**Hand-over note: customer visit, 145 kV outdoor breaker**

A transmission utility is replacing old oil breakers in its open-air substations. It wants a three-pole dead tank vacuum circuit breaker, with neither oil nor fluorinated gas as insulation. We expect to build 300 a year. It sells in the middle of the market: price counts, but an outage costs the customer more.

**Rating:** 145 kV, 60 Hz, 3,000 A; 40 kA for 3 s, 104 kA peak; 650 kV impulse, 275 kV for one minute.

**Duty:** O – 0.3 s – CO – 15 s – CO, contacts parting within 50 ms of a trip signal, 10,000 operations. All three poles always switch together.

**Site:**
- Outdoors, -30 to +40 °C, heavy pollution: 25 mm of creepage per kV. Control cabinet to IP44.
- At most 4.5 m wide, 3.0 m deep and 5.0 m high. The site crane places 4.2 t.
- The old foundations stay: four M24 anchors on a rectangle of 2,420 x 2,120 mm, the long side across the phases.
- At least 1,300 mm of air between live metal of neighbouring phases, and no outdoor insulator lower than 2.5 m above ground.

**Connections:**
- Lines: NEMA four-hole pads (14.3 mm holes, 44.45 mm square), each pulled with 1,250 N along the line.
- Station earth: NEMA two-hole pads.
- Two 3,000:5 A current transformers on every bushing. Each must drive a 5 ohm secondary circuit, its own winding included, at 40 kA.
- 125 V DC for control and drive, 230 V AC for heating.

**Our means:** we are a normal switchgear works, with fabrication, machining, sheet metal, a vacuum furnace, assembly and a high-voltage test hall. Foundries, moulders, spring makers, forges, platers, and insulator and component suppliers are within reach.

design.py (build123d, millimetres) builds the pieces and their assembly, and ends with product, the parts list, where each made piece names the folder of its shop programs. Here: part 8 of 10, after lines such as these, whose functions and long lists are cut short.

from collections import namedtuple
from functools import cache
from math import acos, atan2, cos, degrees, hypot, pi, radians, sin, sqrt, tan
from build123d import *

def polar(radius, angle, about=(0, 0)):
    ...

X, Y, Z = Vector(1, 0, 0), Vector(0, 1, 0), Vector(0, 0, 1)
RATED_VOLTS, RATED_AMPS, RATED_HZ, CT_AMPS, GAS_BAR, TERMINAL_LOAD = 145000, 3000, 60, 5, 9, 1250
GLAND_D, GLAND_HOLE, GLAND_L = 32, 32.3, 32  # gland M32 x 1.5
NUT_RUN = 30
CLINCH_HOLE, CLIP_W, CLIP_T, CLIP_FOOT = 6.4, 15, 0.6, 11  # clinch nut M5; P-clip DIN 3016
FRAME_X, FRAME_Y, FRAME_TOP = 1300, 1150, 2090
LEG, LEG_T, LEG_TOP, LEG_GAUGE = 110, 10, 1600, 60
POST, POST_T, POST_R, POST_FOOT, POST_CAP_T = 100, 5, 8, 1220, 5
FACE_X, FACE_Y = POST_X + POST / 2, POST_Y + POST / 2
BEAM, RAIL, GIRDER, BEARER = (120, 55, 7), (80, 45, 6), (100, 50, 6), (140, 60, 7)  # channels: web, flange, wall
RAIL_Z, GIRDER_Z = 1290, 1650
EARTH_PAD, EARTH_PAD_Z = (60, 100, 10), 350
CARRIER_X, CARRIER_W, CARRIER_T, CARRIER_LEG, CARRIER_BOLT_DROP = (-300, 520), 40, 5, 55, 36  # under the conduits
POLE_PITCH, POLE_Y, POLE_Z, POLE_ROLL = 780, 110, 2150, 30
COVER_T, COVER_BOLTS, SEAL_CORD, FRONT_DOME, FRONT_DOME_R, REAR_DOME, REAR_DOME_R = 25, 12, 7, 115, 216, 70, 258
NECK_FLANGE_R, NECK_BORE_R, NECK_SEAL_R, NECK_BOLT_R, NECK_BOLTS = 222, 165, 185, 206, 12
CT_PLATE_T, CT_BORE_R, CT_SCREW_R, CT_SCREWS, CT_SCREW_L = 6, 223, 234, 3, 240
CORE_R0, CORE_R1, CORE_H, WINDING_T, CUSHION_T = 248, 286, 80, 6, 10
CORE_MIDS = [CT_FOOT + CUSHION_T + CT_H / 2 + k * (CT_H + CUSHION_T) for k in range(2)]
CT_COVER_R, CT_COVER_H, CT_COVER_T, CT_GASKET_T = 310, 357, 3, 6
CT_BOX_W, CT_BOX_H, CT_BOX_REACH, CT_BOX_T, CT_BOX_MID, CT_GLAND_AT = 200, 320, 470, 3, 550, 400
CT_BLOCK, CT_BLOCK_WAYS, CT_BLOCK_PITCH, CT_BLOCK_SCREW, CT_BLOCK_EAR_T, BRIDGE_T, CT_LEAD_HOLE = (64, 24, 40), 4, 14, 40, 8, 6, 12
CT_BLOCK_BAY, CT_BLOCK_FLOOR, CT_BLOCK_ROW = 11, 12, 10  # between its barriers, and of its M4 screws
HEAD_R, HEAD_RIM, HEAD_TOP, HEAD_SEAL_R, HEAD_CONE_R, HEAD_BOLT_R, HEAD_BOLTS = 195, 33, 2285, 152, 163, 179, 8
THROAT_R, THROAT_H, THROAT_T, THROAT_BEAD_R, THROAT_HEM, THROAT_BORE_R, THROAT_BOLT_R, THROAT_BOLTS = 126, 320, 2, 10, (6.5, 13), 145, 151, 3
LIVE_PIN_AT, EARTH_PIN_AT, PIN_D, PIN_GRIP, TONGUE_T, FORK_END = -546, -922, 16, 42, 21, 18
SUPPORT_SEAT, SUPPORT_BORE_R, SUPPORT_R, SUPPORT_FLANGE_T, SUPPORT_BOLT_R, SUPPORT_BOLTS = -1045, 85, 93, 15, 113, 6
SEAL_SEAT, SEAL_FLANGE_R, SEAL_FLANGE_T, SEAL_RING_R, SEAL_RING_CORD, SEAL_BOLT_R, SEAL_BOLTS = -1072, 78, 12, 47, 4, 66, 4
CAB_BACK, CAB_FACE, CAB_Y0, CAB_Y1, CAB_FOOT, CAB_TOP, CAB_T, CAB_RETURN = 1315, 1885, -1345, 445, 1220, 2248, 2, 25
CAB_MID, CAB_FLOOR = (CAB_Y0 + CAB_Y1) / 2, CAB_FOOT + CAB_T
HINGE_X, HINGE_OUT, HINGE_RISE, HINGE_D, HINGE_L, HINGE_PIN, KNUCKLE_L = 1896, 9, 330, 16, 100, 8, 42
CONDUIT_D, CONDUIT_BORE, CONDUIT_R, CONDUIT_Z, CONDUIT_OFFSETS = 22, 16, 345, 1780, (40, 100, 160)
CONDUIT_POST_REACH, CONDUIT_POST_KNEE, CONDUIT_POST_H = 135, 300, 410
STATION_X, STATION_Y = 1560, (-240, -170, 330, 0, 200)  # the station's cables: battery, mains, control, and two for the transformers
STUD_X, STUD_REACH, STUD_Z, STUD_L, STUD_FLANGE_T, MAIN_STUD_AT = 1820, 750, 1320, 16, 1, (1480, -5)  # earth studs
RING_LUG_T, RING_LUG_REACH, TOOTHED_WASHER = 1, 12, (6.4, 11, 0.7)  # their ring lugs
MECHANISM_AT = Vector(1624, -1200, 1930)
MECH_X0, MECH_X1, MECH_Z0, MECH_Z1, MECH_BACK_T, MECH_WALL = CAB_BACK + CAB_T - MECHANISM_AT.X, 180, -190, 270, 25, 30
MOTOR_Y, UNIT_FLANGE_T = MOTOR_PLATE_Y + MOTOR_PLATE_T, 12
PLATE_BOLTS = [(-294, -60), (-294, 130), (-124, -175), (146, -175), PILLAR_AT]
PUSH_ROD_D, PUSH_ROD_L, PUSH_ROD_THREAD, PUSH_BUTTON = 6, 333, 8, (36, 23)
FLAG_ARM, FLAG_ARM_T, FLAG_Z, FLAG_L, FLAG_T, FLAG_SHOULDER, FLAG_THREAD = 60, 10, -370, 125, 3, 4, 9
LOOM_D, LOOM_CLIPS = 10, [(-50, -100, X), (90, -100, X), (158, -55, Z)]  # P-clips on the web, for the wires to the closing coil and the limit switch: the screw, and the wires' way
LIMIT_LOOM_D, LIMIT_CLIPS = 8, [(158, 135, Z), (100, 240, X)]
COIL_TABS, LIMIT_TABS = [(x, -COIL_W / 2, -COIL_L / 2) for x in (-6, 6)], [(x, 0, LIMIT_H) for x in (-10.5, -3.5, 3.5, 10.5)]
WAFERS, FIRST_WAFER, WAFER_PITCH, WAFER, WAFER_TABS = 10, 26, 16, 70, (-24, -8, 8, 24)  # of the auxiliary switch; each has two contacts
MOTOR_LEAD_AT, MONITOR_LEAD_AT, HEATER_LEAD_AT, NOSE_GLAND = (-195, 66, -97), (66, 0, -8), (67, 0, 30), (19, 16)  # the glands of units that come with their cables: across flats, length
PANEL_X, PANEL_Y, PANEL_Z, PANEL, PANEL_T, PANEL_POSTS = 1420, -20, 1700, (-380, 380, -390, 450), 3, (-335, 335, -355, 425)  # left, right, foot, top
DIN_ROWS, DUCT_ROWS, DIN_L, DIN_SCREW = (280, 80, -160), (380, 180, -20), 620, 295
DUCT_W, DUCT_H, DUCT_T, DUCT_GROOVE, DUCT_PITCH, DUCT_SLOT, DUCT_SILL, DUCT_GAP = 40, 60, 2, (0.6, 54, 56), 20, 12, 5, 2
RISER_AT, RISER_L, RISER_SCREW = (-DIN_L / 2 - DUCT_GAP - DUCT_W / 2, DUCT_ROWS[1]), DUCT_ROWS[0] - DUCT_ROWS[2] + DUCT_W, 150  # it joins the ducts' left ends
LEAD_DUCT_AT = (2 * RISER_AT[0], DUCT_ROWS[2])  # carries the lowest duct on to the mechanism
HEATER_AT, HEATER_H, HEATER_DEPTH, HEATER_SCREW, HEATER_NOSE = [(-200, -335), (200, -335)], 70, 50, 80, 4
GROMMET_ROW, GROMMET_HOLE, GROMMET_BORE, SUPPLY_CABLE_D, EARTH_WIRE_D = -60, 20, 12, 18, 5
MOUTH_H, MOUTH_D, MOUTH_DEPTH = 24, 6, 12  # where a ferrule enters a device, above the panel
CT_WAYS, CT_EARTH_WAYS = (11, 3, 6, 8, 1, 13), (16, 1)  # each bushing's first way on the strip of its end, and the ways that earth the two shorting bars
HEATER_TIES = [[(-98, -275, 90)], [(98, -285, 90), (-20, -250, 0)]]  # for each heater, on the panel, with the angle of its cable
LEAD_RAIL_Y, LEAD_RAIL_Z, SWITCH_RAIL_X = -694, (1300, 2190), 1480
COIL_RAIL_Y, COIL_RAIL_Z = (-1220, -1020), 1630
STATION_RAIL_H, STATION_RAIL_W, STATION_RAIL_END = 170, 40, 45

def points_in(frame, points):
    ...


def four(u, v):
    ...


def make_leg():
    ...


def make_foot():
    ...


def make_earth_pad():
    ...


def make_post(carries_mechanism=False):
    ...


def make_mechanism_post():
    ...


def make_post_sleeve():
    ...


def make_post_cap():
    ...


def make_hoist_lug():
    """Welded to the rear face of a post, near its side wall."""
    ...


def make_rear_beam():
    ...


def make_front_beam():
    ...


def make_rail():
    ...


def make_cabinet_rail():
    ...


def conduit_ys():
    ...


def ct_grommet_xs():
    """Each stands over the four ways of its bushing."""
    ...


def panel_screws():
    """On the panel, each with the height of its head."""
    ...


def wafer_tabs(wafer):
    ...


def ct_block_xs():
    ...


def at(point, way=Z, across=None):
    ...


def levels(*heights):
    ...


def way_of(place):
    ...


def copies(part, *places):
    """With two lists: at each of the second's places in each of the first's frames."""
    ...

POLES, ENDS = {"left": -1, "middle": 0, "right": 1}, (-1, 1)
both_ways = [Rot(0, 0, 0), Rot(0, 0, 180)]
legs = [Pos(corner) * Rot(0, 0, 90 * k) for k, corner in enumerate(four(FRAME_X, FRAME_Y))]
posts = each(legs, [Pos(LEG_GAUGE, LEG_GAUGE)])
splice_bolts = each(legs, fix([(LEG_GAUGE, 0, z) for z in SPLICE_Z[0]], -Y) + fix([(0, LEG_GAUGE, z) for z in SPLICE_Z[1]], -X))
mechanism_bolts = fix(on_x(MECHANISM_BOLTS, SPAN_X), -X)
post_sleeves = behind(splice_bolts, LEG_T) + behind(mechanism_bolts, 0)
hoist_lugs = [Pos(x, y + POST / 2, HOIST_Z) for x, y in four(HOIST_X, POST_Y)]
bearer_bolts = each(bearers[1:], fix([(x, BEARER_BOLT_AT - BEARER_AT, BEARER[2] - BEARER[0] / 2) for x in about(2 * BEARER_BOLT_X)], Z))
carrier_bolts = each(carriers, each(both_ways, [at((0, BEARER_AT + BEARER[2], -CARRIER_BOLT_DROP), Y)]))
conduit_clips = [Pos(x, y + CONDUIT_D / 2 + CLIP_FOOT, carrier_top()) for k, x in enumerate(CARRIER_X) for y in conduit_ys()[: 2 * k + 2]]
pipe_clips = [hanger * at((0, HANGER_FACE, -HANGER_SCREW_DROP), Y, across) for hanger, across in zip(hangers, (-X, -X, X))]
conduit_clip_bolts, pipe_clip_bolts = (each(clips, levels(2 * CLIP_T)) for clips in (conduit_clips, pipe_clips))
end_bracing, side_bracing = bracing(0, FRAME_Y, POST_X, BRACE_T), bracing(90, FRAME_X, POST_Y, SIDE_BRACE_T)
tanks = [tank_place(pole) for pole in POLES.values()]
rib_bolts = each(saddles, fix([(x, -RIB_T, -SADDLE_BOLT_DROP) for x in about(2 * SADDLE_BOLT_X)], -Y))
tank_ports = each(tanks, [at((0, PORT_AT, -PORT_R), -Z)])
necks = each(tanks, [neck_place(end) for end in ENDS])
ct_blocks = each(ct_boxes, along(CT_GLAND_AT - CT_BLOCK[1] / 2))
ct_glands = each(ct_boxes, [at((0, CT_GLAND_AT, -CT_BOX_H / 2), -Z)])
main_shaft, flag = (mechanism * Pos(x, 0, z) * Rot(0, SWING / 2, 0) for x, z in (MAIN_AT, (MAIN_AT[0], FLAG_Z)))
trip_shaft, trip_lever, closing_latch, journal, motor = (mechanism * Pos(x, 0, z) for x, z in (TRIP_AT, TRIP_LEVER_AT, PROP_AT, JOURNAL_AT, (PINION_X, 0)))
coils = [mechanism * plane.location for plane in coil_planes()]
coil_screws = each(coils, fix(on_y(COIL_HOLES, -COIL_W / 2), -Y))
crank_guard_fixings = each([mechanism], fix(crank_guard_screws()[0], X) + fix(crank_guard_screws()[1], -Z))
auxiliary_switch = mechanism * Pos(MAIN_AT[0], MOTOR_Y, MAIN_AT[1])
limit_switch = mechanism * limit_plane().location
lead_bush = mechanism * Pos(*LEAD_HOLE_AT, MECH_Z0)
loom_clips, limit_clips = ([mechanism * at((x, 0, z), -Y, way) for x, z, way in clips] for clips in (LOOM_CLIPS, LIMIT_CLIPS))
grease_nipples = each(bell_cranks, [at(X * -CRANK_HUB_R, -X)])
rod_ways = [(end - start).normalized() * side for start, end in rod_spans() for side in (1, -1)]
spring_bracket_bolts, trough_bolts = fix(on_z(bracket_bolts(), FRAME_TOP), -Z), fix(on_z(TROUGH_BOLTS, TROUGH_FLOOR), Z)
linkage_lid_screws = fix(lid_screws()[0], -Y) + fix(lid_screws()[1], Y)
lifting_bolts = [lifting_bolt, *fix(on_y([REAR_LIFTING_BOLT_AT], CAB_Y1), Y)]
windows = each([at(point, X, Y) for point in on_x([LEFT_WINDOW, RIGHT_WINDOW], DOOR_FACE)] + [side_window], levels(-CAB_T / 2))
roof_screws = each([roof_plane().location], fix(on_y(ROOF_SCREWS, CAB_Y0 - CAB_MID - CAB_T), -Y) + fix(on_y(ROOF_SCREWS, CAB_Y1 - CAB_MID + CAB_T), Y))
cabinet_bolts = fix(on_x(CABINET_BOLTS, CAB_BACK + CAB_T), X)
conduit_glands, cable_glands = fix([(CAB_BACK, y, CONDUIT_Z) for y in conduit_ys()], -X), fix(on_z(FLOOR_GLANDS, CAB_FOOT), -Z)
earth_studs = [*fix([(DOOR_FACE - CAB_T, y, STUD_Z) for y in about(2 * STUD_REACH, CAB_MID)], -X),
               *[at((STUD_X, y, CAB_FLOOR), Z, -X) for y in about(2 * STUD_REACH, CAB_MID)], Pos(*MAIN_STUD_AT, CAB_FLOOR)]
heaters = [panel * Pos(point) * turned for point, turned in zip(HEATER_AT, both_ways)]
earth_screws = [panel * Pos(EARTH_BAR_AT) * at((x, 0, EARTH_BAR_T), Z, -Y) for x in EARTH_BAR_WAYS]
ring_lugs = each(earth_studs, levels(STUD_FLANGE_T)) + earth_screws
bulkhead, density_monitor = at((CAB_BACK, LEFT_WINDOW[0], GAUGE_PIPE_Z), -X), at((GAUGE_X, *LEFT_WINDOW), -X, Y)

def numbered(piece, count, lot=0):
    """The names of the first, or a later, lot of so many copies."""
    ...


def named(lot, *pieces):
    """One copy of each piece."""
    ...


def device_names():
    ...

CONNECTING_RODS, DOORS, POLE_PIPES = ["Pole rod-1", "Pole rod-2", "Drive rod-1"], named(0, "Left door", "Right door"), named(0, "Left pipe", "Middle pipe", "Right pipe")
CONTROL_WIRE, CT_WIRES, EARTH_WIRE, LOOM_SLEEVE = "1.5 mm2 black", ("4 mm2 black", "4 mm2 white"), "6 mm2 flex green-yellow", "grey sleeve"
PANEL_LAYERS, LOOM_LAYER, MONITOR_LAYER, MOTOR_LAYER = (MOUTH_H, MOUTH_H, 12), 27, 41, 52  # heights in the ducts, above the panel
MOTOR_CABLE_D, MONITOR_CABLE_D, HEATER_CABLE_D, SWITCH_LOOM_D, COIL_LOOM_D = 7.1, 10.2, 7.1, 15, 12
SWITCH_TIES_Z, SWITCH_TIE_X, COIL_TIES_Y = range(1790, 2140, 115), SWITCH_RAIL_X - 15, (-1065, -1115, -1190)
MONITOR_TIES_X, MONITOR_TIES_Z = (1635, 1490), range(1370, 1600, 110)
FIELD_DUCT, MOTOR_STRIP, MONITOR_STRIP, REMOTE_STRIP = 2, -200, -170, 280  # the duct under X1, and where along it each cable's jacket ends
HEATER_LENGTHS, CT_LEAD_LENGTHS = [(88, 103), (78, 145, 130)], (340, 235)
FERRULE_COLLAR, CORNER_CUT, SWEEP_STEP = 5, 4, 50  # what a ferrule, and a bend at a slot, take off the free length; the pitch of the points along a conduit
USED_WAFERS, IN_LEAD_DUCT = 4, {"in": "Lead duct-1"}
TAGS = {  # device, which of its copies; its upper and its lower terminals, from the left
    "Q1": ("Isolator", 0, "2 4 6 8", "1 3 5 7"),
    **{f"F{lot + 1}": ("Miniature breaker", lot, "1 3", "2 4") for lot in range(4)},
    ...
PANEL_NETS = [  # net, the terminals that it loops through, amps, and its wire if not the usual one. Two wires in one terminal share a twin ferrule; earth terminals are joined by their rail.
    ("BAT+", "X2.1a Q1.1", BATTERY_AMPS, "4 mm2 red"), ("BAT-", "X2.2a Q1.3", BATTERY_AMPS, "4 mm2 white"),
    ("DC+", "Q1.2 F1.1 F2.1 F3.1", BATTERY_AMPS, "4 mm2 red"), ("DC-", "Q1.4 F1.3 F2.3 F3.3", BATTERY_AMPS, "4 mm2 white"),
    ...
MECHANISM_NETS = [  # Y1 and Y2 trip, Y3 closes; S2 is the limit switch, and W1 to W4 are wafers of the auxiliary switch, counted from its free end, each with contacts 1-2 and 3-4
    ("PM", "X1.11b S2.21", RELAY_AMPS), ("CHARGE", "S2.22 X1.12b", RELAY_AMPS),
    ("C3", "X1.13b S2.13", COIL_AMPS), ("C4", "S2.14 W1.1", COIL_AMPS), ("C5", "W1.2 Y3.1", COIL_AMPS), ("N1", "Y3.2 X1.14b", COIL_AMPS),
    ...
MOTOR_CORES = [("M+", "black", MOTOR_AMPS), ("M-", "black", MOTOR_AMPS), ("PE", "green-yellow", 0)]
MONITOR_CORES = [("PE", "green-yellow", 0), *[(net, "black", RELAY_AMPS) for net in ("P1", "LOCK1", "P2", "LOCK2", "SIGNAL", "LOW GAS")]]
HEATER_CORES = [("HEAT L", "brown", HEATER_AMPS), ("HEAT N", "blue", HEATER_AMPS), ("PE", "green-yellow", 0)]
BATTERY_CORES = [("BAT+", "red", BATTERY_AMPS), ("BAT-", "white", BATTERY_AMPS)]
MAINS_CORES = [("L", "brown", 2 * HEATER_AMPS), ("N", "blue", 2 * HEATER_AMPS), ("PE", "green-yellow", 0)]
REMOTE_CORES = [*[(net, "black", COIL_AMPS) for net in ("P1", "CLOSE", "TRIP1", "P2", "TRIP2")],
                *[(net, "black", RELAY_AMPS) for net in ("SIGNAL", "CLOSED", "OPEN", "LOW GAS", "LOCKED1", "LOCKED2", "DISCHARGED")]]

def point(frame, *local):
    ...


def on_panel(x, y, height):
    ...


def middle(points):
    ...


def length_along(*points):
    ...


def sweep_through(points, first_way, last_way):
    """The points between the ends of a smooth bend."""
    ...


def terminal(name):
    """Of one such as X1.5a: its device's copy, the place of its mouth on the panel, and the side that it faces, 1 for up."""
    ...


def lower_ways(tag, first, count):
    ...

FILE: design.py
class Harness:
    """Gathers the ends, holds, runs and wires of one harness."""

    def __init__(self, name, after):
        self.words = {"name": name, "after": after, "ends": {}, "holds": {}, "runs": [], "wires": [], "cables": []}
        self.places, self.pins = {}, {}

    def end(self, name, by, place, out, **more):
        self.words["ends"][name], self.places[name] = {"by": by, "at": place, "along" if by == "strip" else "out": out, **more}, place
        return name

    def pinned_end(self, name, copy, by, pins, out, **more):
        return self.end(name, by, middle(list(pins.values())), out, on=copy, pins=pins, **more)

    def ferrules(self, terminals, **more):
        """One end for neighbouring terminals of a device."""
        (tag, *_), labels = zip(*[name.split(".") for name in terminals])
        end, (copy, _, _, side) = f"{tag} {'/'.join(labels)}", terminal(terminals[0])
        self.pins |= {name: f"{end}.{label}" for name, label in zip(terminals, labels)}
        return self.pinned_end(end, copy, "ferrule", {label: on_panel(*terminal(name)[1:3], MOUTH_H) for name, label in zip(terminals, labels)}, Z * side, **more)

    def hold(self, name, place, way, **how):
        self.words["holds"][name], self.places[name] = {**how, "at": place, "along": way}, place
        return name

    def clip(self, copy, place, diameter, **more):
        return self.hold(copy, point(place, 0, -diameter / 2 - CLIP_FOOT, diameter / 2 + CLIP_T), Plane(place).x_dir, by=copy, **more)

    def run(self, *stops, **more):
        """Through ends, holds and points. A number is the free length to the next end or hold; without one, that is the length along the points."""
        via, named = [], [k for k, stop in enumerate(stops) if isinstance(stop, str)]
        for first, last in zip(named, named[1:]):
            start, *leg, finish = stops[first:last + 1]
            if all(isinstance(stop, Vector) for stop in leg):
                leg.insert(0, length_along(self.places[start], *leg, self.places[finish]))
            via += [start, *leg]
        self.words["runs"].append({"via": [*via, stops[-1]], **more})

    def nets(self, nets):
        for net, chain, amps, *wire in nets:
            pins = [self.pins.get(name, name) for name in chain.split()]
            self.words["wires"] += [[net, first, second, (*wire, CONTROL_WIRE)[0], amps] for first, second in zip(pins, pins[1:])]

    def cable(self, kind, diameter, start, strip, size, cores, terminals):
        """Its jacket ends at the strip, and its cores go on to the terminals."""
        self.words["cables"].append({"kind": kind, "d": diameter, "from": start, "to": strip, "cores": [[net, str(k + 1), str(k + 1), colour, amps] for k, (net, colour, amps) in enumerate(cores)]})
        self.nets([(net, f"{strip}.{k + 1} {name}", amps, f"{size} mm2 {colour}") for k, ((net, colour, amps), name) in enumerate(zip(cores, terminals))])

    def comb(self, start, lead_in, duct, layer, terminals, way=1, inside=None, **more):
        """Along a duct, toward the right if way is 1. Each wire leaves by the slot nearest to its terminal."""
        row, slots = DUCT_ROWS[duct], {}
        for name in sorted(terminals, key=lambda name: terminal(name)[1]):
            copy, x, y, side = terminal(name)
            if min(DUCT_ROWS, key=lambda other: abs(other - y)) == row:
                slots.setdefault(DUCT_PITCH * round(x / DUCT_PITCH), {}).setdefault((copy, side), []).append(name)
        for x in sorted(slots)[::way]:
            lane = on_panel(x, row, layer)
            last = x == sorted(slots)[::way][-1] and len(slots[x]) == 1
            if not last:
                fork = self.hold(f"duct {duct + 1} at {x}", lane - Y * way * DUCT_PITCH / 2, Y * way)
                self.run(start, *lead_in, fork, dressed=True, **(inside or {}))
                start, lead_in, inside = fork, [], None
            for (_, side), names in slots[x].items():
                points, end = [*lead_in, lane, lane - Z * side * DUCT_W / 2], self.ferrules(names, **more)
                self.run(start, length_along(self.places[start], *points, self.places[end]) - FERRULE_COLLAR - CORNER_CUT, *points, end, dressed=True)

    def done(self):
        return {word: value for word, value in self.words.items() if value}


def terminals_of(nets):
    return list(dict.fromkeys(name for _, chain, *_ in nets for name in chain.split() if name.split(".")[0] in TAGS))


def panel_harness():
    """Wired on the bench. It runs up the riser, and along the three ducts."""
    loom = Harness("Control panel", f"Earth screw-{len(earth_screws)}")
    corners = [on_panel(RISER_AT[0], row, layer) for row, layer in zip(DUCT_ROWS, PANEL_LAYERS)]
    fork = loom.hold("riser", corners[1], Z)
    for duct, layer in enumerate(PANEL_LAYERS):
        loom.comb(fork, [corners[duct]] * (duct != 1), duct, layer, terminals_of(PANEL_NETS), inside={"in": "Riser duct-1"} if duct != 1 else None)
    loom.nets(PANEL_NETS)
    return loom.done()


def loom_bolt_names():
    """The mechanism's P-clips take the same bolt as the conduits'."""
    return numbered("Conduit clip bolt", len(conduit_clips + loom_clips + limit_clips))[len(conduit_clips):]


def mechanism_harness():
    """Clipped to the mechanism before its guard goes on; its tail is tied to the rails and laid to X1 once the mechanism is in the cabinet. The receptacles are insulated, and lock on their tabs."""
    loom, later = Harness("Mechanism", loom_bolt_names()[-1]), {"after": "Duct screw-1"}
    sleeved, web = {"cover": LOOM_SLEEVE}, lambda x, y, z: MECHANISM_AT + (x, y, z)
    tabbed = lambda tag, copy, by, frame, labels, places, out: loom.pinned_end(tag, copy, by, dict(zip(labels.split(), points_in(frame, places))), out)
    solenoids = [tabbed(f"Y{lot + 1}", f"Solenoid-{lot + 1}", "spade 6.3", coil, "1 2", COIL_TABS, -Plane(coil).y_dir) for lot, coil in enumerate(coils)]
    limit = tabbed("S2", "Limit switch-1", "spade 4.8", limit_switch, "13 14 21 22", LIMIT_TABS, way_of(limit_switch))
    lane = lambda y: Vector(PANEL_X + LOOM_LAYER, y, PANEL_Z + LEAD_DUCT_AT[1])
    fork = loom.hold("fork", lane(LEAD_RAIL_Y + DUCT_PITCH), Y)
    loom.run(fork, loom.hold("panel", lane(PANEL_Y + RISER_AT[0]), Y), **IN_LEAD_DUCT, **sleeved)
    loom.comb("panel", [], FIELD_DUCT, LOOM_LAYER, terminals_of(MECHANISM_NETS), inside={"in": "Duct-3"}, **later)
    # Up the Lead rail, forward under the Switch rail, and down onto the auxiliary switch
    ties = [loom.hold(f"lead tie {k + 1}", Vector(PANEL_X + SWITCH_LOOM_D / 2, LEAD_RAIL_Y, z), Z, tie="Lead rail-1", **later) for k, z in enumerate(SWITCH_TIES_Z)]
    overhead = loom.hold("switch tie", Vector(SWITCH_TIE_X, LEAD_RAIL_Y, LEAD_RAIL_Z[1] - SWITCH_LOOM_D / 2), X, tie="Switch rail-1", **later)
    loom.run(fork, 130, lane(LEAD_RAIL_Y) + Z * DUCT_W / 2, ties[0])
    loom.run(*ties, 69, overhead, **sleeved)
    for wafer in range(1, USED_WAFERS + 1):
        switch = tabbed(f"W{wafer}", "Auxiliary switch-1", "spade 6.3", auxiliary_switch, "1 2 3 4", wafer_tabs(WAFERS - wafer), Z)
        loom.run(overhead, 118, switch)
    # Along the Coil rail, under the trip coils
    ties = [loom.hold(f"coil tie {k + 1}", Vector(PANEL_X + COIL_LOOM_D / 2, y, COIL_RAIL_Z), -Y, tie="Coil rail-1", **later) for k, y in enumerate(COIL_TIES_Y)]
    duct_mouth = loom.hold("duct end", lane(PANEL_Y + LEAD_DUCT_AT[0] - DIN_L / 2 + DUCT_PITCH), -Y)
    loom.run(fork, duct_mouth, **IN_LEAD_DUCT)
    loom.run(duct_mouth, 115, *ties, **sleeved)
    for tie, solenoid in zip(ties, solenoids[1::-1]):
        loom.run(tie, 110, loom.places[solenoid] + (-10, 5, -50), solenoid)
    # Through the floor, and along the web round the crank and the closing latch
    clips = [loom.clip(copy, place, LOOM_D) for copy, place in zip(numbered("Loom clip", len(loom_clips)), loom_clips)]
    upper = [loom.clip(copy, place, LIMIT_LOOM_D) for copy, place in zip(numbered("Limit clip", len(limit_clips)), limit_clips)]
    bush = loom.hold("bush", point(lead_bush, 0, 0, MECH_WALL / 2), Z, by="Lead bush-1")
    loom.run(ties[-1], 175, bush, 130, *clips[:2], 120, clips[2], **sleeved)
    loom.run(clips[-1], 150, web(186, -45, -15), web(165, -85, 20), solenoids[2], **sleeved)
    loom.run(clips[-1], 205, web(190, -8, 0), web(190, -8, 70), upper[0], 135, upper[1], 125, limit, **sleeved)
    loom.nets(MECHANISM_NETS)
    return loom.done()


def motor_harness():
    """The motor's own cable."""
    loom, terminals = Harness("Motor", "Duct screw-1"), lower_ways("X1", 1, len(MOTOR_CORES))
    gland, row = point(motor * Pos(0, MOTOR_Y, 0), MOTOR_LEAD_AT) - Z * NOSE_GLAND[1], LEAD_DUCT_AT[1]
    slot, strip = Vector(PANEL_X + MOTOR_LAYER, gland.Y, PANEL_Z + row + DUCT_W / 2), on_panel(MOTOR_STRIP, row, MOTOR_LAYER)
    loom.run(loom.end("M1", "lead", gland, -Z, on="Motor case-1"), 745, middle([gland, slot]), slot, slot + (0, 30, -28), loom.end("strip", "strip", strip, Y), **IN_LEAD_DUCT)
    loom.comb("strip", [], FIELD_DUCT, MOTOR_LAYER, terminals)
    loom.cable("3x1.5 cable", MOTOR_CABLE_D, "M1", "strip", 1.5, MOTOR_CORES, terminals)
    return loom.done()


def monitor_harness():
    """The density monitor's own cable: back along the Lead rail, and up it into the duct."""
    loom, terminals = Harness("Density monitor", "Duct screw-1"), lower_ways("X1", 4, len(MONITOR_CORES))
    gland, row, radius = point(density_monitor, MONITOR_LEAD_AT) - X * NOSE_GLAND[1], LEAD_DUCT_AT[1], MONITOR_CABLE_D / 2
    ties = [*[loom.hold(f"foot tie {k + 1}", Vector(x, LEAD_RAIL_Y, LEAD_RAIL_Z[0] + radius), -X, tie="Lead rail-1") for k, x in enumerate(MONITOR_TIES_X)],
            *[loom.hold(f"upright tie {k + 1}", Vector(PANEL_X + radius, LEAD_RAIL_Y, z), Z, tie="Lead rail-1") for k, z in enumerate(MONITOR_TIES_Z)]]
    slot, strip = Vector(PANEL_X + MONITOR_LAYER, LEAD_RAIL_Y, PANEL_Z + row - DUCT_W / 2), on_panel(MONITOR_STRIP, row, MONITOR_LAYER)
    loom.run(loom.end("B2", "lead", gland, -X, on="Density monitor-1"), 200, *ties[:2], 102, *ties[2:])
    loom.run(ties[-1], 587, slot - Z * 8, slot + (0, 45, 22), loom.end("strip", "strip", strip, Y), **IN_LEAD_DUCT)
    loom.comb("strip", [], FIELD_DUCT, MONITOR_LAYER, terminals)
    loom.cable("7x1.5 cable", MONITOR_CABLE_D, "B2", "strip", 1.5, MONITOR_CORES, terminals)
    return loom.done()


def heater_harness(lot):
    """The heater's own silicone cable, tied to the panel clear of the fins."""
    loom, terminals = Harness(f"Heater {lot + 1}", f"Earth screw-{len(earth_screws)}"), lower_ways("X2", 6 + 3 * lot, len(HEATER_CORES))
    out, ferrules = Plane(heaters[lot]).x_dir, loom.ferrules(terminals)
    ties = [loom.hold(f"tie {k + 1}", on_panel(x, y, HEATER_CABLE_D / 2), Vector(0, *polar(1, angle)), tie="Control panel-1") for k, (x, y, angle) in enumerate(HEATER_TIES[lot])]
    stops = [loom.end("E", "lead", point(heaters[lot], HEATER_LEAD_AT) + out * HEATER_NOSE, out, on=f"Heater-{lot + 1}"), *ties]
    loom.run(*[word for leg in zip(stops, HEATER_LENGTHS[lot]) for word in leg], ferrules)
    loom.words["cables"].append({"kind": "3x1.5 silicone cable", "d": HEATER_CABLE_D, "from": "E", "to": ferrules,
                                 "cores": [[net, str(k + 1), name.split(".")[1], colour, amps] for k, ((net, colour, amps), name) in enumerate(zip(HEATER_CORES, terminals))]})
    return loom.done()


def ct_nets(lot):
    """S1 and S2 of a bushing's two transformers."""
    return [f"CT{2 * lot + core + 1} S{lead + 1}" for core in range(2) for lead in range(2)]


def ct_block_end(loom, lot, side, ways):
    pins = {str(way + 1): point(ct_blocks[lot], ct_block_xs()[way], CT_BLOCK_FLOOR, side * CT_BLOCK_ROW) for way in ways}
    return loom.pinned_end("block", f"CT block-{lot + 1}", "ring M4", pins, way_of(necks[lot]) * side, row=Plane(necks[lot]).y_dir)


def ct_leads(lot, core):
    """The winding's own leads are drawn through the grommet as the cover is lowered. They loop over the bridge onto the block."""
    loom, neck, ways = Harness(f"CT {2 * lot + core + 1} leads", f"@CT cover {lot + 1}"), necks[lot], (2 * core, 2 * core + 1)
    x, z, top = ENDS[core] * CT_BLOCK_PITCH, CORE_MIDS[core], CT_BOX_MID + CT_BLOCK[2] / 2
    winding = loom.end("winding", "lead", point(neck, 0, CORE_R1 + WINDING_T, z + CT_LEAD_HOLE / 4), Plane(neck).y_dir, on=f"CT winding-{2 * lot + core + 1}")
    loom.run(winding, CT_LEAD_LENGTHS[core], *points_in(neck, [(0, CT_COVER_R + 5, z), (x, 345, z + 30), (x, 350, top + 35), (x, 375, top + 65)]), ct_block_end(loom, lot, 1, ways))
    loom.nets([(ct_nets(lot)[way], f"winding.{way % 2 + 1} block.{way + 1}", CT_AMPS, CT_WIRES[way % 2]) for way in ways])
    return loom.done()


def ct_conduit(lot):
    """Four wires without a joint, in a 1/2 inch liquid-tight steel conduit that is bent by hand round the tank and clipped under it. Behind the panel they go on in a sleeve to the shorting terminals."""
    loom, y, pole = Harness(f"CT conduit {lot + 1}", "Output pin circlip-1"), conduit_ys()[lot], lot // 2
    terminals, tank_x, roll = [f"X{lot % 2 + 3}.{CT_WAYS[lot] + way}a" for way in range(CT_BLOCK_WAYS)], tanks[pole].position.X, (pole - 1) * POLE_ROLL
    box, wall = (loom.hold(name, point(place, 0, 0, GLAND_L / 2), way_of(place), by=f"{name}-{lot + 1}") for name, place in (("CT gland", ct_glands[lot]), ("Gland", conduit_glands[lot])))
    clips = [loom.clip(copy, place, CONDUIT_D) for copy, place in zip(numbered("Conduit clip", len(conduit_clips)), conduit_clips) if abs(place.position.Y - CONDUIT_D / 2 - CLIP_FOOT - y) < 1]
    beside = Vector(CARRIER_X[pole] - CONDUIT_POST_REACH, POLE_Y + ENDS[lot % 2] * (CONDUIT_D + CARRIER_T) / 2, POLE_Z) if clips else Vector(tank_x + CONDUIT_R, y, POLE_Z)
    start, conduit, radius = loom.places[box], f"conduit {CONDUIT_BORE}", beside.X - tank_x
    round_tank = [Vector(tank_x + radius * sin(radians(angle)), start.Y + (beside.Y - start.Y) * (angle - roll) / (90 - roll), POLE_Z + radius * cos(radians(angle))) for angle in range(roll + 40, 80, 40)]
    over = sweep_through([start, *round_tank, beside], way_of(ct_glands[lot]), -Z)
    down = sweep_through([beside, Vector(beside.X + 30, y, CONDUIT_Z + 60), loom.places[[*clips, wall][0]]], -Z, X)
    grommet, behind_panel = on_panel(ct_grommet_xs()[lot], GROMMET_ROW, 0), (CAB_BACK + PANEL_X) / 2
    loom.run(ct_block_end(loom, lot, -1, range(CT_BLOCK_WAYS)), 160, box)
    if clips:
        loom.run(box, *over, loom.hold("tie", beside, -Z, tie=f"Conduit post-{pole + 1}"), cover=conduit, dressed=True)
        loom.run("tie", *down, *clips, wall, cover=conduit)
    else:
        loom.run(box, *over, beside, *down, wall, cover=conduit, dressed=True)
    loom.run(wall, 295, Vector(behind_panel, y, CONDUIT_Z - 35), Vector(behind_panel, grommet.Y, grommet.Z + 35), grommet, loom.ferrules(terminals), cover=LOOM_SLEEVE)
    loom.nets([(net, f"block.{way + 1} {name}", CT_AMPS, CT_WIRES[way % 2]) for way, (net, name) in enumerate(zip(ct_nets(lot), terminals))])
    return loom.done()


def station_cable(lot):
    """Laid on site from the control house, and drawn from just under the floor: up through its gland, tied to the Station rail, and stripped above it. The control cable goes on into the lowest duct."""
    ct_ways = lambda end: [(net, way) for bushing in range(end, len(necks), 2) for way, net in enumerate(ct_nets(bushing), CT_WAYS[bushing])]
    name, size, cores, terminals = [("battery", 10, BATTERY_CORES, lower_ways("X2", 1, 2)), ("mains", 6, MAINS_CORES, lower_ways("X2", 3, 3)), ("control", 2.5, REMOTE_CORES, lower_ways("X1", 29, 12)),
                                    *[(f"{side} CTs", 4, [(net, "black", CT_AMPS) for net, _ in ct_ways(end)], [f"X{end + 3}.{way}b" for _, way in ct_ways(end)]) for end, side in enumerate(("front", "rear"))]][lot]
    loom, gland = Harness(f"Station {name}", "Output pin circlip-1"), cable_glands[lot]
    tie = Vector(STATION_X, STATION_Y[lot], CAB_FLOOR + STATION_RAIL_H - STATION_RAIL_W / 2)
    stops = [loom.end("station", "open", point(gland, 0, 0, 2 * GLAND_L), Z), loom.hold("gland", point(gland, 0, 0, GLAND_L / 2), Z, by=f"Cable gland-{lot + 1}"), loom.hold("tie", tie, Z, tie="Station rail-1")]
    if name == "control":
        strip = on_panel(REMOTE_STRIP, DUCT_ROWS[FIELD_DUCT], LOOM_LAYER)
        loom.run(*stops, 410, strip + (25, 100, -100), strip + (0, 40, 0), loom.end("strip", "strip", strip, -Y))
        loom.comb("strip", [], FIELD_DUCT, LOOM_LAYER, terminals, -1)
    else:
        loom.run(*stops, loom.end("strip", "strip", tie + Z * STATION_RAIL_W, Z))
        live = [name for name, (net, _, _) in zip(terminals, cores) if net != "PE"]
        for first in range(0, len(live), CT_BLOCK_WAYS):
            loom.run("strip", 175, loom.ferrules(live[first:first + CT_BLOCK_WAYS]))
        if live != terminals:
            loom.run("strip", 215, loom.ferrules(terminals[-1:]))  # the earth core is the last to be pulled out
    loom.cable(f"{len(cores)}x{size} cable", SUPPLY_CABLE_D, "station", "strip", size, cores, terminals)
    return loom.done()


def earth_wire(name, after, first, second, length, *points):
    """From a ring lug, to another one or to a terminal."""
    loom, seats = Harness(name, after), numbered("Earth stud", len(earth_studs)) + ["Earth bar-1"] * len(earth_screws)
    lug = lambda lot: loom.end(f"lug{lot + 1}", "ring M6", point(ring_lugs[lot], RING_LUG_REACH, 0, STUD_L), way_of(ring_lugs[lot]), on=seats[lot], drawn=f"Ring lug-{lot + 1}")
    start, finish = lug(first), loom.ferrules([second]) if isinstance(second, str) else lug(second)
    loom.run(start, length, *points, finish)
    loom.nets([("PE", f"{start}.1 {second if isinstance(second, str) else finish + '.1'}", 0, EARTH_WIRE)])
    return loom.done()


def earth_wires():
    """From the Earth bar to the supply's earth terminals, the cabinet's floor and the two shorting bars; and a slack strap to each door."""
    bar, bench = len(earth_studs), f"Earth screw-{len(earth_screws)}"
    straps = [earth_wire(f"{side.capitalize()} door strap", f"Stay screw-{lot + 1}", lot + 2, lot, 310, earth_studs[lot + 2].position + (-20, 0, 170)) for lot, side in enumerate(("left", "right"))]
    return [earth_wire("Supply earth", bench, bar, "X2.12b", 180), earth_wire("Cabinet earth", "Panel bolt-4", bar + 1, bar - 1, 150),
            *[earth_wire(f"CT earth {end + 1}", bench, bar + 2 + end, f"X{end + 3}.{way}b", 210) for end, way in enumerate(CT_EARTH_WAYS)], *straps]


def harnesses():
    bushings = range(len(necks))
    return [panel_harness(), mechanism_harness(), motor_harness(), monitor_harness(), *[heater_harness(lot) for lot in range(len(heaters))], *earth_wires(),
            *[ct_leads(lot, core) for lot in bushings for core in range(2)], *[ct_conduit(lot) for lot in bushings], *[station_cable(lot) for lot in range(len(cable_glands))]]


# Order of assembly


def put(names, way=None, travel=None, *then, **more):
    """then: the further straight moves that take it out from among what is there."""
    route = {"path": [way * travel, *then]} if then else {"from": way, "travel": travel} if travel else {}
    return {"put": [names] if isinstance(names, str) else names, **route, **more}


def fit(piece, places, travel, *then):
    """Each copy comes along its own axis; those that come the same way share a step."""
    steps = {}
    for name, place in zip(numbered(piece, len(places)), places):
        way = (way_of(place) * travel).normalized()
        steps.setdefault(tuple(round(share, 3) for share in way), put([], way, abs(travel), *then))["put"].append(name)
    return list(steps.values())


def bolt_up(name, places, travel, nut_travel=NUT_RUN, *nut_then):
    return fit(f"{name} bolt", places, travel) + fit(f"{name} nut", places, -nut_travel, *nut_then)


def bolt_up_corners(name, places, travel):
    """The nuts are brought from the middle of the frame."""
    nuts = [put(named(lot, f"{name} nut"), -way_of(bolt), NUT_RUN, Vector(bolt.position.X, bolt.position.Y) / -4) for lot, bolt in enumerate(places)]
    return fit(f"{name} bolt", places, travel) + nuts


def unit(name, steps, *route):
    """Built aside, then put in as one."""
    return [{"group": name, "steps": steps}, put(f"@{name}", *route)]


def frame_order():
    steps = [
        put("Post-1"), put(["Front beam-1", "Rail-1"], X, 100), put("Mechanism post-1", X, 100), put(["Valve post-1", "Knee-1", "Knee-2"], -Y, 100),
        put(["Tie-1", "Cabinet tie-1", "Cabinet rail-1", "Girder-1", "Girder-2"], Y, 100), put(["Post-2", "Post-3"], Y, 100), put(["Rear beam-1", "Rail-2"], Y, 100), put(["Knee-3", "Knee-4"], Y, 100),
        put("Stay-1", -X, 100), put("Stay-2", -X, 100), *fit("Post sleeve", post_sleeves, -POST - 10), put(numbered("Post cap", 4), Z, 20), put(numbered("Hoist lug", 4), Z, 160),
        *unit("front bearer", [put("Bearer-1"), put([*numbered("Saddle", 3), "Earth block-1"], Y, 30)], Z, 100), put(numbered("Pipe hanger", 3), -Z, 30),
    ]
    for lot, (u, v) in enumerate(four(1, 1)):
        pad = [] if lot % 2 else [put(f"Earth pad-{lot // 2 + 1}", X * u, 30)]
        steps += unit(f"leg {lot + 1}", [put(named(lot, "Leg")), put(named(lot, "Foot"), -Z, 30), *pad], Vector(u, v).normalized(), 200)
    steps += bolt_up("Splice", splice_bolts, 140, 130)
    for lot, (outward, brace) in enumerate(zip((-Y, Y, X, -X), (end_bracing.braces + side_bracing.braces)[::2])):
        inner, outer = numbered("End brace" if lot < 2 else "Side brace", 2, lot % 2)
        steps += [put(inner, -outward, 600, Plane(brace).x_dir * 3000), put(named(lot, "Brace spacer"), outward, 30), put(outer, outward, 100)]
    return [
        *steps, *bolt_up_corners("Brace", end_bracing.bolts + side_bracing.bolts, 50), *bolt_up("Cross", end_bracing.cross_bolts + side_bracing.cross_bolts, 60, 200),
        *unit("rear bearer", [put("Bearer-2"), put(numbered("Saddle", 3, 1), -Y, 30)], Z, 100), *bolt_up_corners("Bearer", bearer_bolts, 40),
        *[step for lot in (1, 2) for step in unit(f"carrier {lot}", [put(f"Conduit carrier-{lot}"), put(f"Conduit post-{lot}", Z, 20)], Z, 200)],
        *bolt_up("Carrier", carrier_bolts, 35), *fit("Conduit clip", conduit_clips, 30), *bolt_up("Conduit clip", conduit_clip_bolts, 30),
        *unit("trough", [put("Linkage trough-1"), put("Thrust bar-1", -Z, 30), put("Trough flange-1", X, 30), put("Trough end-1", -X, 30)], Z, 100),
        *bolt_up("Trough", trough_bolts, 40, NUT_RUN, Y * 150),
    ]


def pin_up(pin, lot, way, travel=80):
    return [put(named(lot, pin), way, travel), put(named(lot, f"{pin} circlip"), -way, 8)]


def interrupter_order(lot):
    one, pair = lambda piece: f"{piece}-{lot + 1}", lambda piece: numbered(piece, 2, lot)
    both = lambda piece, travel: [put(name, Y * end, travel) for name, end in zip(pair(piece), ENDS)]
    screw_flange = lambda screw, way, travel: [put(numbered(screw, SUPPORT_BOLTS // 2, 2 * lot + half), way, travel) for half in range(2)]
    head = lambda end, way: [put(pair(piece)[end], way, 40) for piece in ("Field coil", "Contact support", "Contact")]
    moving_end = [put(one("Moving stem")), put(one("Stem insert"), -Y, 50), *head(0, Y), put(one("Bellows shield"), -Y, 400), put(one("Interrupter bellows"), -Y, 400),
                  put(pair("End shield")[0], -Y, 250), put(one("Moving end plate"), -Y, 200)]
    fixed_end = [put(one("Fixed stem")), put(one("Fixed end plate"), -Y, 350), put([one("Getter"), pair("End shield")[1]], -Y, 350), *head(1, -Y)]
    insulator = [put(pair("Insulator insert")), put(one("Post insulator"), in_place="poured"), put(one("Insulator pin"), Y, 40)]
    plunger = unit(f"spring plunger {lot + 1}", [put(one("Spring plunger")), put(one("Contact buffer"), Y, 90)], -Y, 250)
    cage = [put(one("Spring cage")), put(one("Cage cap"), Y, 30), *plunger, put(one("Contact spring"), -Y, 200), put(one("Cage tail"), -Y, 30)]
    earthed_fitting, live_fitting = both("Rod fitting", 70)
    rod = [put(one("Insulating rod")), earthed_fitting, put(one("Rod shield"), Y, 320), live_fitting]
    support = [put(one("Support tube")), put(one("Support shield"), -Y, 420), *both("Support flange", 60)]
    seal = [put(one("Operating rod")), put(one("Seal piston"), Y, 90), put(pair("Piston seal")[0], -Y, 280), put(one("Wear ring"), Y, 90), put(pair("Piston seal")[1], Y, 90),
            put(one("Seal flange"), -Y, 300), put(one("Seal O-ring"), -Y, 150)]
    drive_end = [put(one("Crank housing")), put(one("Rod bush"), -Y, 250), put(one("Nose seal"), -Y, 250), put(one("Front O-ring"), Y, 30),
                 *unit(f"drive seal {lot + 1}", seal, Y, 250), put(numbered("Seal screw", SEAL_BOLTS, lot), Y, 200)]
    return [
        put(one("Shield ring")), *both("Centre shield", 30), *both("Ceramic", 200), *unit(f"moving end {lot + 1}", moving_end, -Y, 400), *unit(f"fixed end {lot + 1}", fixed_end, Y, 400),
        put(one("Stem guide"), -Y, 300), put(one("Guide key"), way_of(tanks[lot]), 100),
        put(one("Fixed housing"), Y, 100), put(numbered("Stem screw", 4, lot), Y, 200), put(one("Insulator stud"), Y, 40), *unit(f"post insulator {lot + 1}", insulator, Y, 50),
        *unit(f"moving housing {lot + 1}", [put(one("Moving housing")), *both("Stem band", 120)], -Y, 200), put(numbered("Bottle screw", 4, lot), -Y, 480),
        *unit(f"spring cage {lot + 1}", cage, -Y, 400), *unit(f"insulating rod {lot + 1}", rod, -Y, 150),
        put(one("Short pin"), X, 54, Y * -150), put(one("Short pin circlip"), -X, 10, Y * -150),
        *unit(f"support {lot + 1}", support, -Y, 350), *screw_flange("Shield screw", -Y, 140),
        *unit(f"drive end {lot + 1}", drive_end, -Y, 250), *screw_flange("Support screw", Y, 110), *pin_up("Short pin", lot + 3, X, 130),
    ]


def crank_order(lot):
    lower, upper = (named(2 * lot + k, "Crank bearing inner", "Crank bearing outer") for k in range(2))
    washers, seals, links = (numbered(piece, 2, lot) for piece in ("Crank washer", "Crank seal", "Crank link"))
    crank = [put(named(lot, "Bell crank")), put(lower, -Z, 30), put(named(lot, "Crank spacer"), Z, 60), put(upper, Z, 30), put(named(lot, "Grease nipple"), way_of(grease_nipples[lot]), 20),
             *[put(name, Z * end, 10) for names in (seals, washers) for name, end in zip(names, ENDS)]]
    return [
        *unit(f"bell crank {lot + 1}", crank, -Y, 150), put(named(lot, "Crank shaft"), Z, 150), put(named(lot, "Crank circlip"), -Z, 8),
        put(links, -Y, 150), put(named(lot, "Pin spacer"), X, 60), *pin_up("Long pin", lot, Z), *pin_up("Short pin", lot + 6, Z),
    ]

def bushing_order(lot):
    one, several = lambda piece: f"{piece}-{lot + 1}", lambda piece, count: numbered(piece, count, lot)
    plane = Plane(necks[lot])
    up, out, cushions, bands = plane.z_dir, plane.y_dir, several("CT cushion", 3), several("Plug band", 2)
    steps = [put(one("CT plate"), up, 400), put(cushions[0], up, 400)]
    for core, cushion in zip((2 * lot, 2 * lot + 1), cushions[1:]):
        steps += [*unit(f"current transformer {core + 1}", [put(named(core, "CT core")), put(named(core, "CT winding"), in_place="wound")], up, 400), put(cushion, up, 300)]
    cover = [
        put(one("CT box")), put(several("Clinch nut", 4), -out, 15), *[put(side, plane.x_dir * end, 30) for side, end in zip(several("CT box side", 2), ENDS)],
        put(one("CT bridge"), -out, 120), put(one("CT cover"), -out, 100), put(several("CT grommet", 2), out, 20), put(one("CT block"), out, 100), put(several("Block screw", 2), out, 110),
        put(one("CT gland"), -up, 30), put(one("CT gland nut"), up, 60, out * 120), put(one("CT gasket"), up, 20),
    ]
    conductor = [put(one("Conductor")), put(one("Conductor plug"), -up, 40), put(one("Terminal"), up, 50), put(bands[1], -up, 60), put(bands[0], -up, 40), put(one("Head O-ring"), -up, HEAD_TOP)]
    bushing = [
        put(one("Insulator tube")), put(one("Sheds"), in_place="poured"), put(one("Base flange"), -up, 200), put(one("Top flange"), up, 80),
        put(one("Throat shield"), -up, 350), put(several("Throat screw", THROAT_BOLTS), -up, 20), put(one("Neck O-ring"), -up, 30),
        *unit(f"conductor {lot + 1}", conductor, up, HEAD_TOP), put(several("Terminal bolt", HEAD_BOLTS), up, 50),
    ]
    return [
        *steps, put(one("CT clamp ring"), up, 200), put(several("CT screw", CT_SCREWS), up, 400), *unit(f"CT cover {lot + 1}", cover, up, 400),
        *unit(f"bushing {lot + 1}", bushing, up, 700), put(several("Neck screw", NECK_BOLTS), up, 60),
    ]


def ct_lid_order(lot):
    """Once the wires to the cabinet are on the block."""
    out = Plane(necks[lot]).y_dir
    return [put(names, out, 20) for names in (named(lot, "CT lid gasket"), named(lot, "CT box lid"), numbered("CT lid screw", 4, lot))]


def pole_order(lot, side):
    """The tank is lifted onto its saddles without transformers and bushings, while it still hangs below its eye."""
    one, several = lambda piece: f"{piece}-{lot + 1}", lambda piece, count: numbered(piece, count, lot)
    cover = [put(one("Rear cover")), put([one("Desiccant bag"), one("Rear O-ring")], -Y, 60), put(one("Desiccant cup"), -Y, 60), put(several("Cup screw", 2), -Y, 60),
             put(one("Disc O-ring"), Y, 20), put(one("Rupture disc"), Y, 30)]
    return unit(f"{side} pole", [
        put(one("Tank")), *unit(f"{side} interrupter", interrupter_order(lot), -Y, 1900), put(several("Front screw", COVER_BOLTS), -Y, 60),
        put(one("Crossbar"), Y, 60), put(several("Crossbar screw", 4), Y, 70), *crank_order(lot),
        *unit(f"{side} rear cover", cover, Y, 60), put(several("Cover bolt", COVER_BOLTS), Y, 60), *[put(one(piece), way_of(tank_ports[lot]), 20) for piece in ("Bonded seal", "Union")],
    ], Z, 600)


def linkage_order():
    steps = []
    for lot, bracket in enumerate(("High spring bracket-1", "Low spring bracket-1", "High spring bracket-2")):
        way = rod_ways[2 * lot]
        rod = [put(CONNECTING_RODS[lot]), put(named(lot, "Spring collar"), -way, 160), put(named(lot, "Opening spring"), way, 650), put(bracket, way, 400)]
        rod += [put("Rod boot-1", way, 300)] * (CONNECTING_RODS[lot] == "Drive rod-1")
        for end in (2 * lot, 2 * lot + 1):
            rod += unit(f"rod end {end + 1}", [put(named(end, "Rod end", "Rod end ball")), put(named(end, "Rod nut"), rod_ways[end], 40)], -rod_ways[end], 30)
        steps += unit(f"connecting rod {lot + 1}", rod, -Y, 150)
    return [*steps, put("Rod spacer-1", -Y, 80), *[step for lot in range(3) for step in pin_up("Rod pin", lot, Z)], *fit("Bracket bolt", spring_bracket_bolts, 40)]


def mechanism_order():
    bearing = lambda name: named(0, f"{name} bearing inner", f"{name} bearing outer")
    key_way = way_of(main_shaft)
    main = [put("Main shaft-1"), put("Main lever-1", Y, 230), *unit("roller", [put("Roller-1"), put("Needle cage-1", -Y, 30), put("Needle cage-2", Y, 30)], -key_way, 60),
            put("Roller pin-1", Y, 90), put("Set screw-1", -key_way, 20)]
    bearing_plate = [put("Bearing plate-1"), *[put(bearing(name), -Y, 30) for name in ("Rear main", "Rear cam", "Rear trip")], put("Pawl lifter-1", Y, 40)]
    lever = [put("Trip lever-1"), put("Trip bush-1", -Y, 20), put("Trip bush-2", Y, 20), put(named(0, "Trip roller", "Trip roller inner"), Z, 30), put("Trip roller pin-1", Y, 40)]
    latch = [put("Closing latch-1"), put(named(0, "Closing roller", "Closing roller inner"), -Z, 30), put("Closing roller pin-1", -Y, 40)]
    flywheel = [put("Flywheel-1"), put("Latch spring-2", X, 120), put("Charging pawl-1", Y, 30), *pin_up("Pawl pin", 0, Y)]
    motor_plate = [put("Motor plate-1"), put(bearing("Wheel"), -Y, 30), *unit("charging wheel", [put("Charging wheel-1"), put(bearing("Pilot"), -Y, 30)], -Y, 40),
                   put(["Motor case-1", "Motor shaft-1"], Y, 90), put(numbered("Motor screw", 4), Y, 150), put("Pinion key-1", Z, 20), put("Pinion-1", -Y, 50), put("Pinion circlip-1", -Y, 8)]
    dial = [put("Dial-1"), put("Position flag-1", -Y, 10), put("Flag link-1", -Y, 10), put(["Flag screw-1", "Flag screw-3"], -Y, 20), put(numbered("Flag nut", 2), Y, 15)]
    return [
        put("Mechanism housing-1"), *[put(bearing(name), Y, 200) for name in ("Main", "Cam", "Trip")], put(["Closing stop-1", "Trip pivot-1"], Y, 130), put("Hook stop-1", X, 25, Y * 100),
        put(["Damper-1", "Damper rod-1"], -X, 200), put("Set screw-3", Z, 40), put(numbered("Plate dowel", 2), Y, 40),
        *unit("main shaft", main, Y, 260), *unit("cam shaft", [put("Cam shaft-1"), put("Cam key-1", Z, 20), put("Cam-1", Y, 150)], Y, 200),
        *unit("trip shaft", [put("Trip shaft-1"), put("Trip hook-1", -Y, 110), put("Trip circlip-1", -Y, 60)], Y, 250),
        put("Trip spacer-1", Y, 130), *unit("trip lever", lever, Y, 130), put("Trip spacer-2", Y, 50), put(named(0, "Hook spring", "Trip spring"), Y, 100),
        *unit("bearing plate", bearing_plate, Y, 150), put(numbered("Plate screw", len(PLATE_BOLTS)), Y, 70),
        put("Flywheel key-1", Z, 20), put(named(0, "Backstop hub", "Backstop case"), Y, 130), put("Backstop screw-1", Y, 60), *unit("flywheel", flywheel, Y, 100),
        put(numbered("Plate spacer", 4), Y, 220), *unit("motor plate", motor_plate, Y, 100), put(numbered("Spacer screw", 4), Y, 110),
        put(["Auxiliary switch-1", "Auxiliary rotor-1"], Y, 150), put(numbered("Switch screw", 2), Y, 210),
        put("Gear guard-1", X, 220), put("Gear guard-2", Y, 80), *[put(numbered("Guard screw", 2, lot), way, 20) for lot, way in enumerate((X, -X))],
        put("Crank key-1", Z, 20), put("Output lever-1", -Y, 150), put("Output circlip-1", -Y, 10),
        *unit("closing crank", [put("Closing crank-1"), put("Crank journal-1", -Y, 40)], -Y, 150), *unit("closing latch", latch, -Y, 150), *pin_up("Long pin", 3, -Y),
        put("Latch spring-1", -Y, 150), put(named(0, "Limit switch", "Limit plunger"), way_of(limit_switch), 30, Y * -150), put(numbered("Limit screw", 2), -Y, 150),
        put(numbered("Interlock spacer", 2), -Y, 150), put("Interlock arm-1", Z, 60, Y * -150), put(numbered("Interlock screw", 2), -Y, 150),
        *[put(named(lot, "Solenoid", "Solenoid plunger"), -Plane(coil).y_dir, 150) for lot, coil in enumerate(coils)], *fit("Coil screw", coil_screws, 150),
        put([*numbered("Loom clip", len(loom_clips)), *numbered("Limit clip", len(limit_clips))], -Y, 150), put(loom_bolt_names(), -Y, 150), put("Lead bush-1", -Z, 50),
        *unit("spring rod", [put("Spring rod-1"), put("Journal bush-1", Y, 20)], -Y, 21, Z * -300), put("Journal circlip-1", -Y, 8),
        put(numbered("Guide rod", 2), -Z, 40), put("Closing spring-1", -Z, 550), *unit("spring plate", [put("Spring plate-1"), put(numbered("Guide bush", 2), Z, 40)], -Z, 230),
        put("Plate pin-1", -Y, 130), put(["Set screw-2", *numbered("Guide nut", 2)], -Z, 80), put("Charge pointer-1", -Y, 60), put("Pointer screw-1", -Y, 60),
        *unit("dial", dial, -Y, 70), put(numbered("Dial screw", 2), -Y, 30), put("Flag screw-2", -Y, 30),
        put("Crank guard-1", X, 120), *fit("Crank guard screw", crank_guard_fixings, 30), put("Push rod-2", -Z, PUSH_ROD_L),
    ]


def cabinet_order():
    studs, washers, nuts = (numbered(piece, len(earth_studs)) for piece in ("Earth stud", "Toothed washer", "Earth nut"))
    lugs, screws = numbered("Ring lug", len(ring_lugs)), numbered("Panel screw", len(panel_screws()))
    control_panel = [
        put("Control panel-1"), put([*numbered("DIN rail", 3), *numbered("Duct", 3), "Riser duct-1", *numbered("Heater", 2), "Earth bar-1", *numbered("Panel grommet", 6)], X, 30),
        put(screws[:-1], X, 80), *[put(names, X, 80) for names in device_names()],
        put(lugs[5:], X, 60), put(numbered("Earth screw", len(earth_screws)), X, 60), put(numbered("Duct cover", 2), X, 50),
    ]
    return [
        put("Cabinet shell-1"), put([*numbered("Cabinet pad", 6), "Earth block-2", "Boot collar-1"], -X, 30), put([*numbered("Panel post", 4), "Duct post-1", "Switch rail-1", "Coil rail-1"], X, 30), *fit("Lifting boss", lifting_bolts, -30),
        *unit("cabinet floor", [put("Cabinet floor-1"), put(["Gauge bracket-1", "Crank holster-1", "Spring guard-1", "Station rail-1", *numbered("Stay post", 2), *studs[2:]], Z, 40)], -Z, 250), put("Lead rail-1", -Y, 40),
        put("Door frame-1", Z, CAB_TOP - CAB_FOOT), put("Mullion-1", -X, 30),
        *[put(numbered(piece, 4), X, 30) for piece in ("Rim rail", "Rim stile", "Hinge leaf")], *[put(names[2:5], Z, 30) for names in (lugs, washers, nuts)],
        *unit("hand crank", [put("Crank socket-1"), put("Hand crank-1", Z, 20)], Z, 60),
        *fit("Gland", conduit_glands, 30), *fit("Cable gland", cable_glands, 30), *fit("Gland nut", conduit_glands, -20),
        put(numbered("Gland nut", len(conduit_glands + cable_glands))[len(conduit_glands):], Z, 20, X * 80), put("Bulkhead union-1", -X, 40), put("Bulkhead nut-1", X, 40, Y * -100),
        put("Gauge pipe-1", X, 20), put("Monitor nut-1", Z, 60), put("Density monitor-1", X, 42),
        *unit("mechanism", mechanism_order(), Z, 1100), put(numbered("Housing bolt", 2), -X, 40), put("Push rod-1", X, PUSH_ROD_L + 60), put("Push button-1", X, 60), put("Push button-2", -Z, 20),
        put(["Blanking plug-1", "Vent-1"], -Y, 50), put("Vent nut-1", Y, 300), *fit("Lifting bolt", lifting_bolts, 30),
        *unit("control panel", control_panel, X, 15, Z * 1000), put(numbered("Panel bolt", 4), X, 30),
        put("Lead duct-1", X, 150, Y * DIN_L), put([screws[-1], "Duct screw-1"], X, 80), put("Duct cover-4", X, 100, Y * DIN_L), put("Riser cover-1", X, 50),
    ]


def door_order():
    welded = named(0, "Stay rail", "Earth stud", "Button post"), named(1, "Stay rail", "Earth stud")
    handle = [put(["Latch case-1", "Door handle-1"], X, 50), put("Latch nut-1", -X, 40)]
    steps = []
    for lot, side in enumerate(("left", "right")):
        leaf = [put(DOORS[lot]), put(welded[lot], -X, 40), put(numbered("Hinge knuckle", 2, lot), Y * ENDS[lot], 30), *(handle if side == "right" else []),
                *[put(named(lot, piece), -X, 60) for piece in ("Ring lug", "Toothed washer", "Earth nut", "Door seal", "Stay arm")], put(named(lot + 2, "Stay screw"), Z, 20), put(named(lot, "Stay nut"), -Z, 8, X * -40)]
        steps += [*unit(f"{side} door", leaf, X, 120), put(numbered("Hinge pin", 2, lot), Z, HINGE_L + 5), put(named(lot, "Stay screw"), Z, 150, Y * ENDS[lot] * -190)]
    return [*steps, *[put(name, -X, FLAG_THREAD + FLAG_SHOULDER + 1, Y * -200, Z * -260) for name in ("Wave washer-1", "Turn button-1", "Wave washer-2", "Button screw-1")],
            put("Latch tongue-1", -X, 10, Y * 330), *fit("Window rubber", windows, 20), *fit("Pane", windows, 20)]


def gas_order():
    seals = numbered("Bonded seal", 8)
    manifold = [put("Manifold-1"), put(seals[3], Z, 20), put(seals[4:], -X, 20), *[put(named(lot, "Valve", "Valve handle"), -X, 20) for lot in range(3)],
                put("Filling coupling-1", -X, 20), put("Union-4", Z, 20)]
    return [
        *[put(tube, way_of(port), 20, Z * -300, Y * 150) for tube, port in zip(POLE_PIPES, tank_ports)], *unit("manifold", manifold, -Y, 80), put(numbered("Manifold screw", 2), -X, 60),
        put("Cabinet pipe-1", Z, 20, Y * 60, Z * -150, X * -130, Z * -250, Y * 60), *fit("Pipe clip", pipe_clips, 20), *bolt_up("Pipe clip", pipe_clip_bolts, 30),
    ]


def order():
    return [
        *frame_order(), *[step for pole in ((0, "left"), (2, "right"), (1, "middle")) for step in pole_order(*pole)], *bolt_up("Rib", rib_bolts, 60, 80, Z * -400),
        *[step for lot in range(len(necks)) for step in bushing_order(lot)],
        *linkage_order(), *gas_order(), *unit("cabinet", cabinet_order(), X, 400), put(["Cabinet bolt-1", "Cabinet bolt-4"], X, 400, Y * -100),
        put("Cabinet bolt-2", X, 70, Z * 300), put("Cabinet bolt-3", X, 200, Y * -100, X * 200),
        *fit("Cabinet nut", cabinet_bolts, -130, Z * -160), put("Earth bus-1", Y, 30, X * -2700), put(numbered("Earth bus screw", 2), Y, 50),
        put(numbered("Tank earth screw", 3), Y, 80), put(numbered("Tank earth nut", 3), -Y, 80, Z * -400),
        *fit("Mechanism bolt", mechanism_bolts, 155), put(numbered("Thrust bolt", 4), -X, 38), put("Damper plug-1", -X, 20, Z * 150), put("Slot seal-1", -Y, 40),
        put("Output pin-1", Y, PIN_GRIP + 5, X * -130, Z * 150), put("Output pin circlip-1", -Y, 8),
        *[step for lot in range(len(necks)) for step in ct_lid_order(lot)], put("Duct cover-3", X, 50),
        *unit("roof", [put("Cabinet roof-1"), put("Roof seal-1", -Z, 50)], Z, 80), *bolt_up("Roof", roof_screws, 20),
        *door_order(), put("Linkage lid-1", Z, 140), *fit("Lid screw", linkage_lid_screws, 15),
    ]


if __name__ == "__main__":
    assembly = Compound(children=[
        *copies(make_leg(), legs),  # Leg
        *copies(make_foot(), legs),  # Foot
        *copies(make_earth_pad(), legs[::2], [Pos(0, LEG, EARTH_PAD_Z)]),  # Earth pad
        *copies(make_post(), [posts[0], *posts[2:]]),  # Post
        posts[1] * make_mechanism_post(),  # Mechanism post-1
        *copies(make_post_sleeve(), post_sleeves),  # Post sleeve
        *copies(make_post_cap(), posts, levels(FRAME_TOP - POST_CAP_T)),  # Post cap
        *copies(make_hoist_lug(), hoist_lugs),  # Hoist lug
        Pos(0, -FACE_Y, FRAME_TOP - BEAM[0] / 2) * make_front_beam(),  # Front beam-1
        at((0, FACE_Y, FRAME_TOP - BEAM[0] / 2), Z, -X) * make_rear_beam(),  # Rear beam-1
        *copies(make_rail(), both_ways, [Pos(0, -FACE_Y, RAIL_Z)]),  # Rail
        at((FACE_X, 0, RAIL_Z), Z, Y) * make_cabinet_rail(),  # Cabinet rail-1
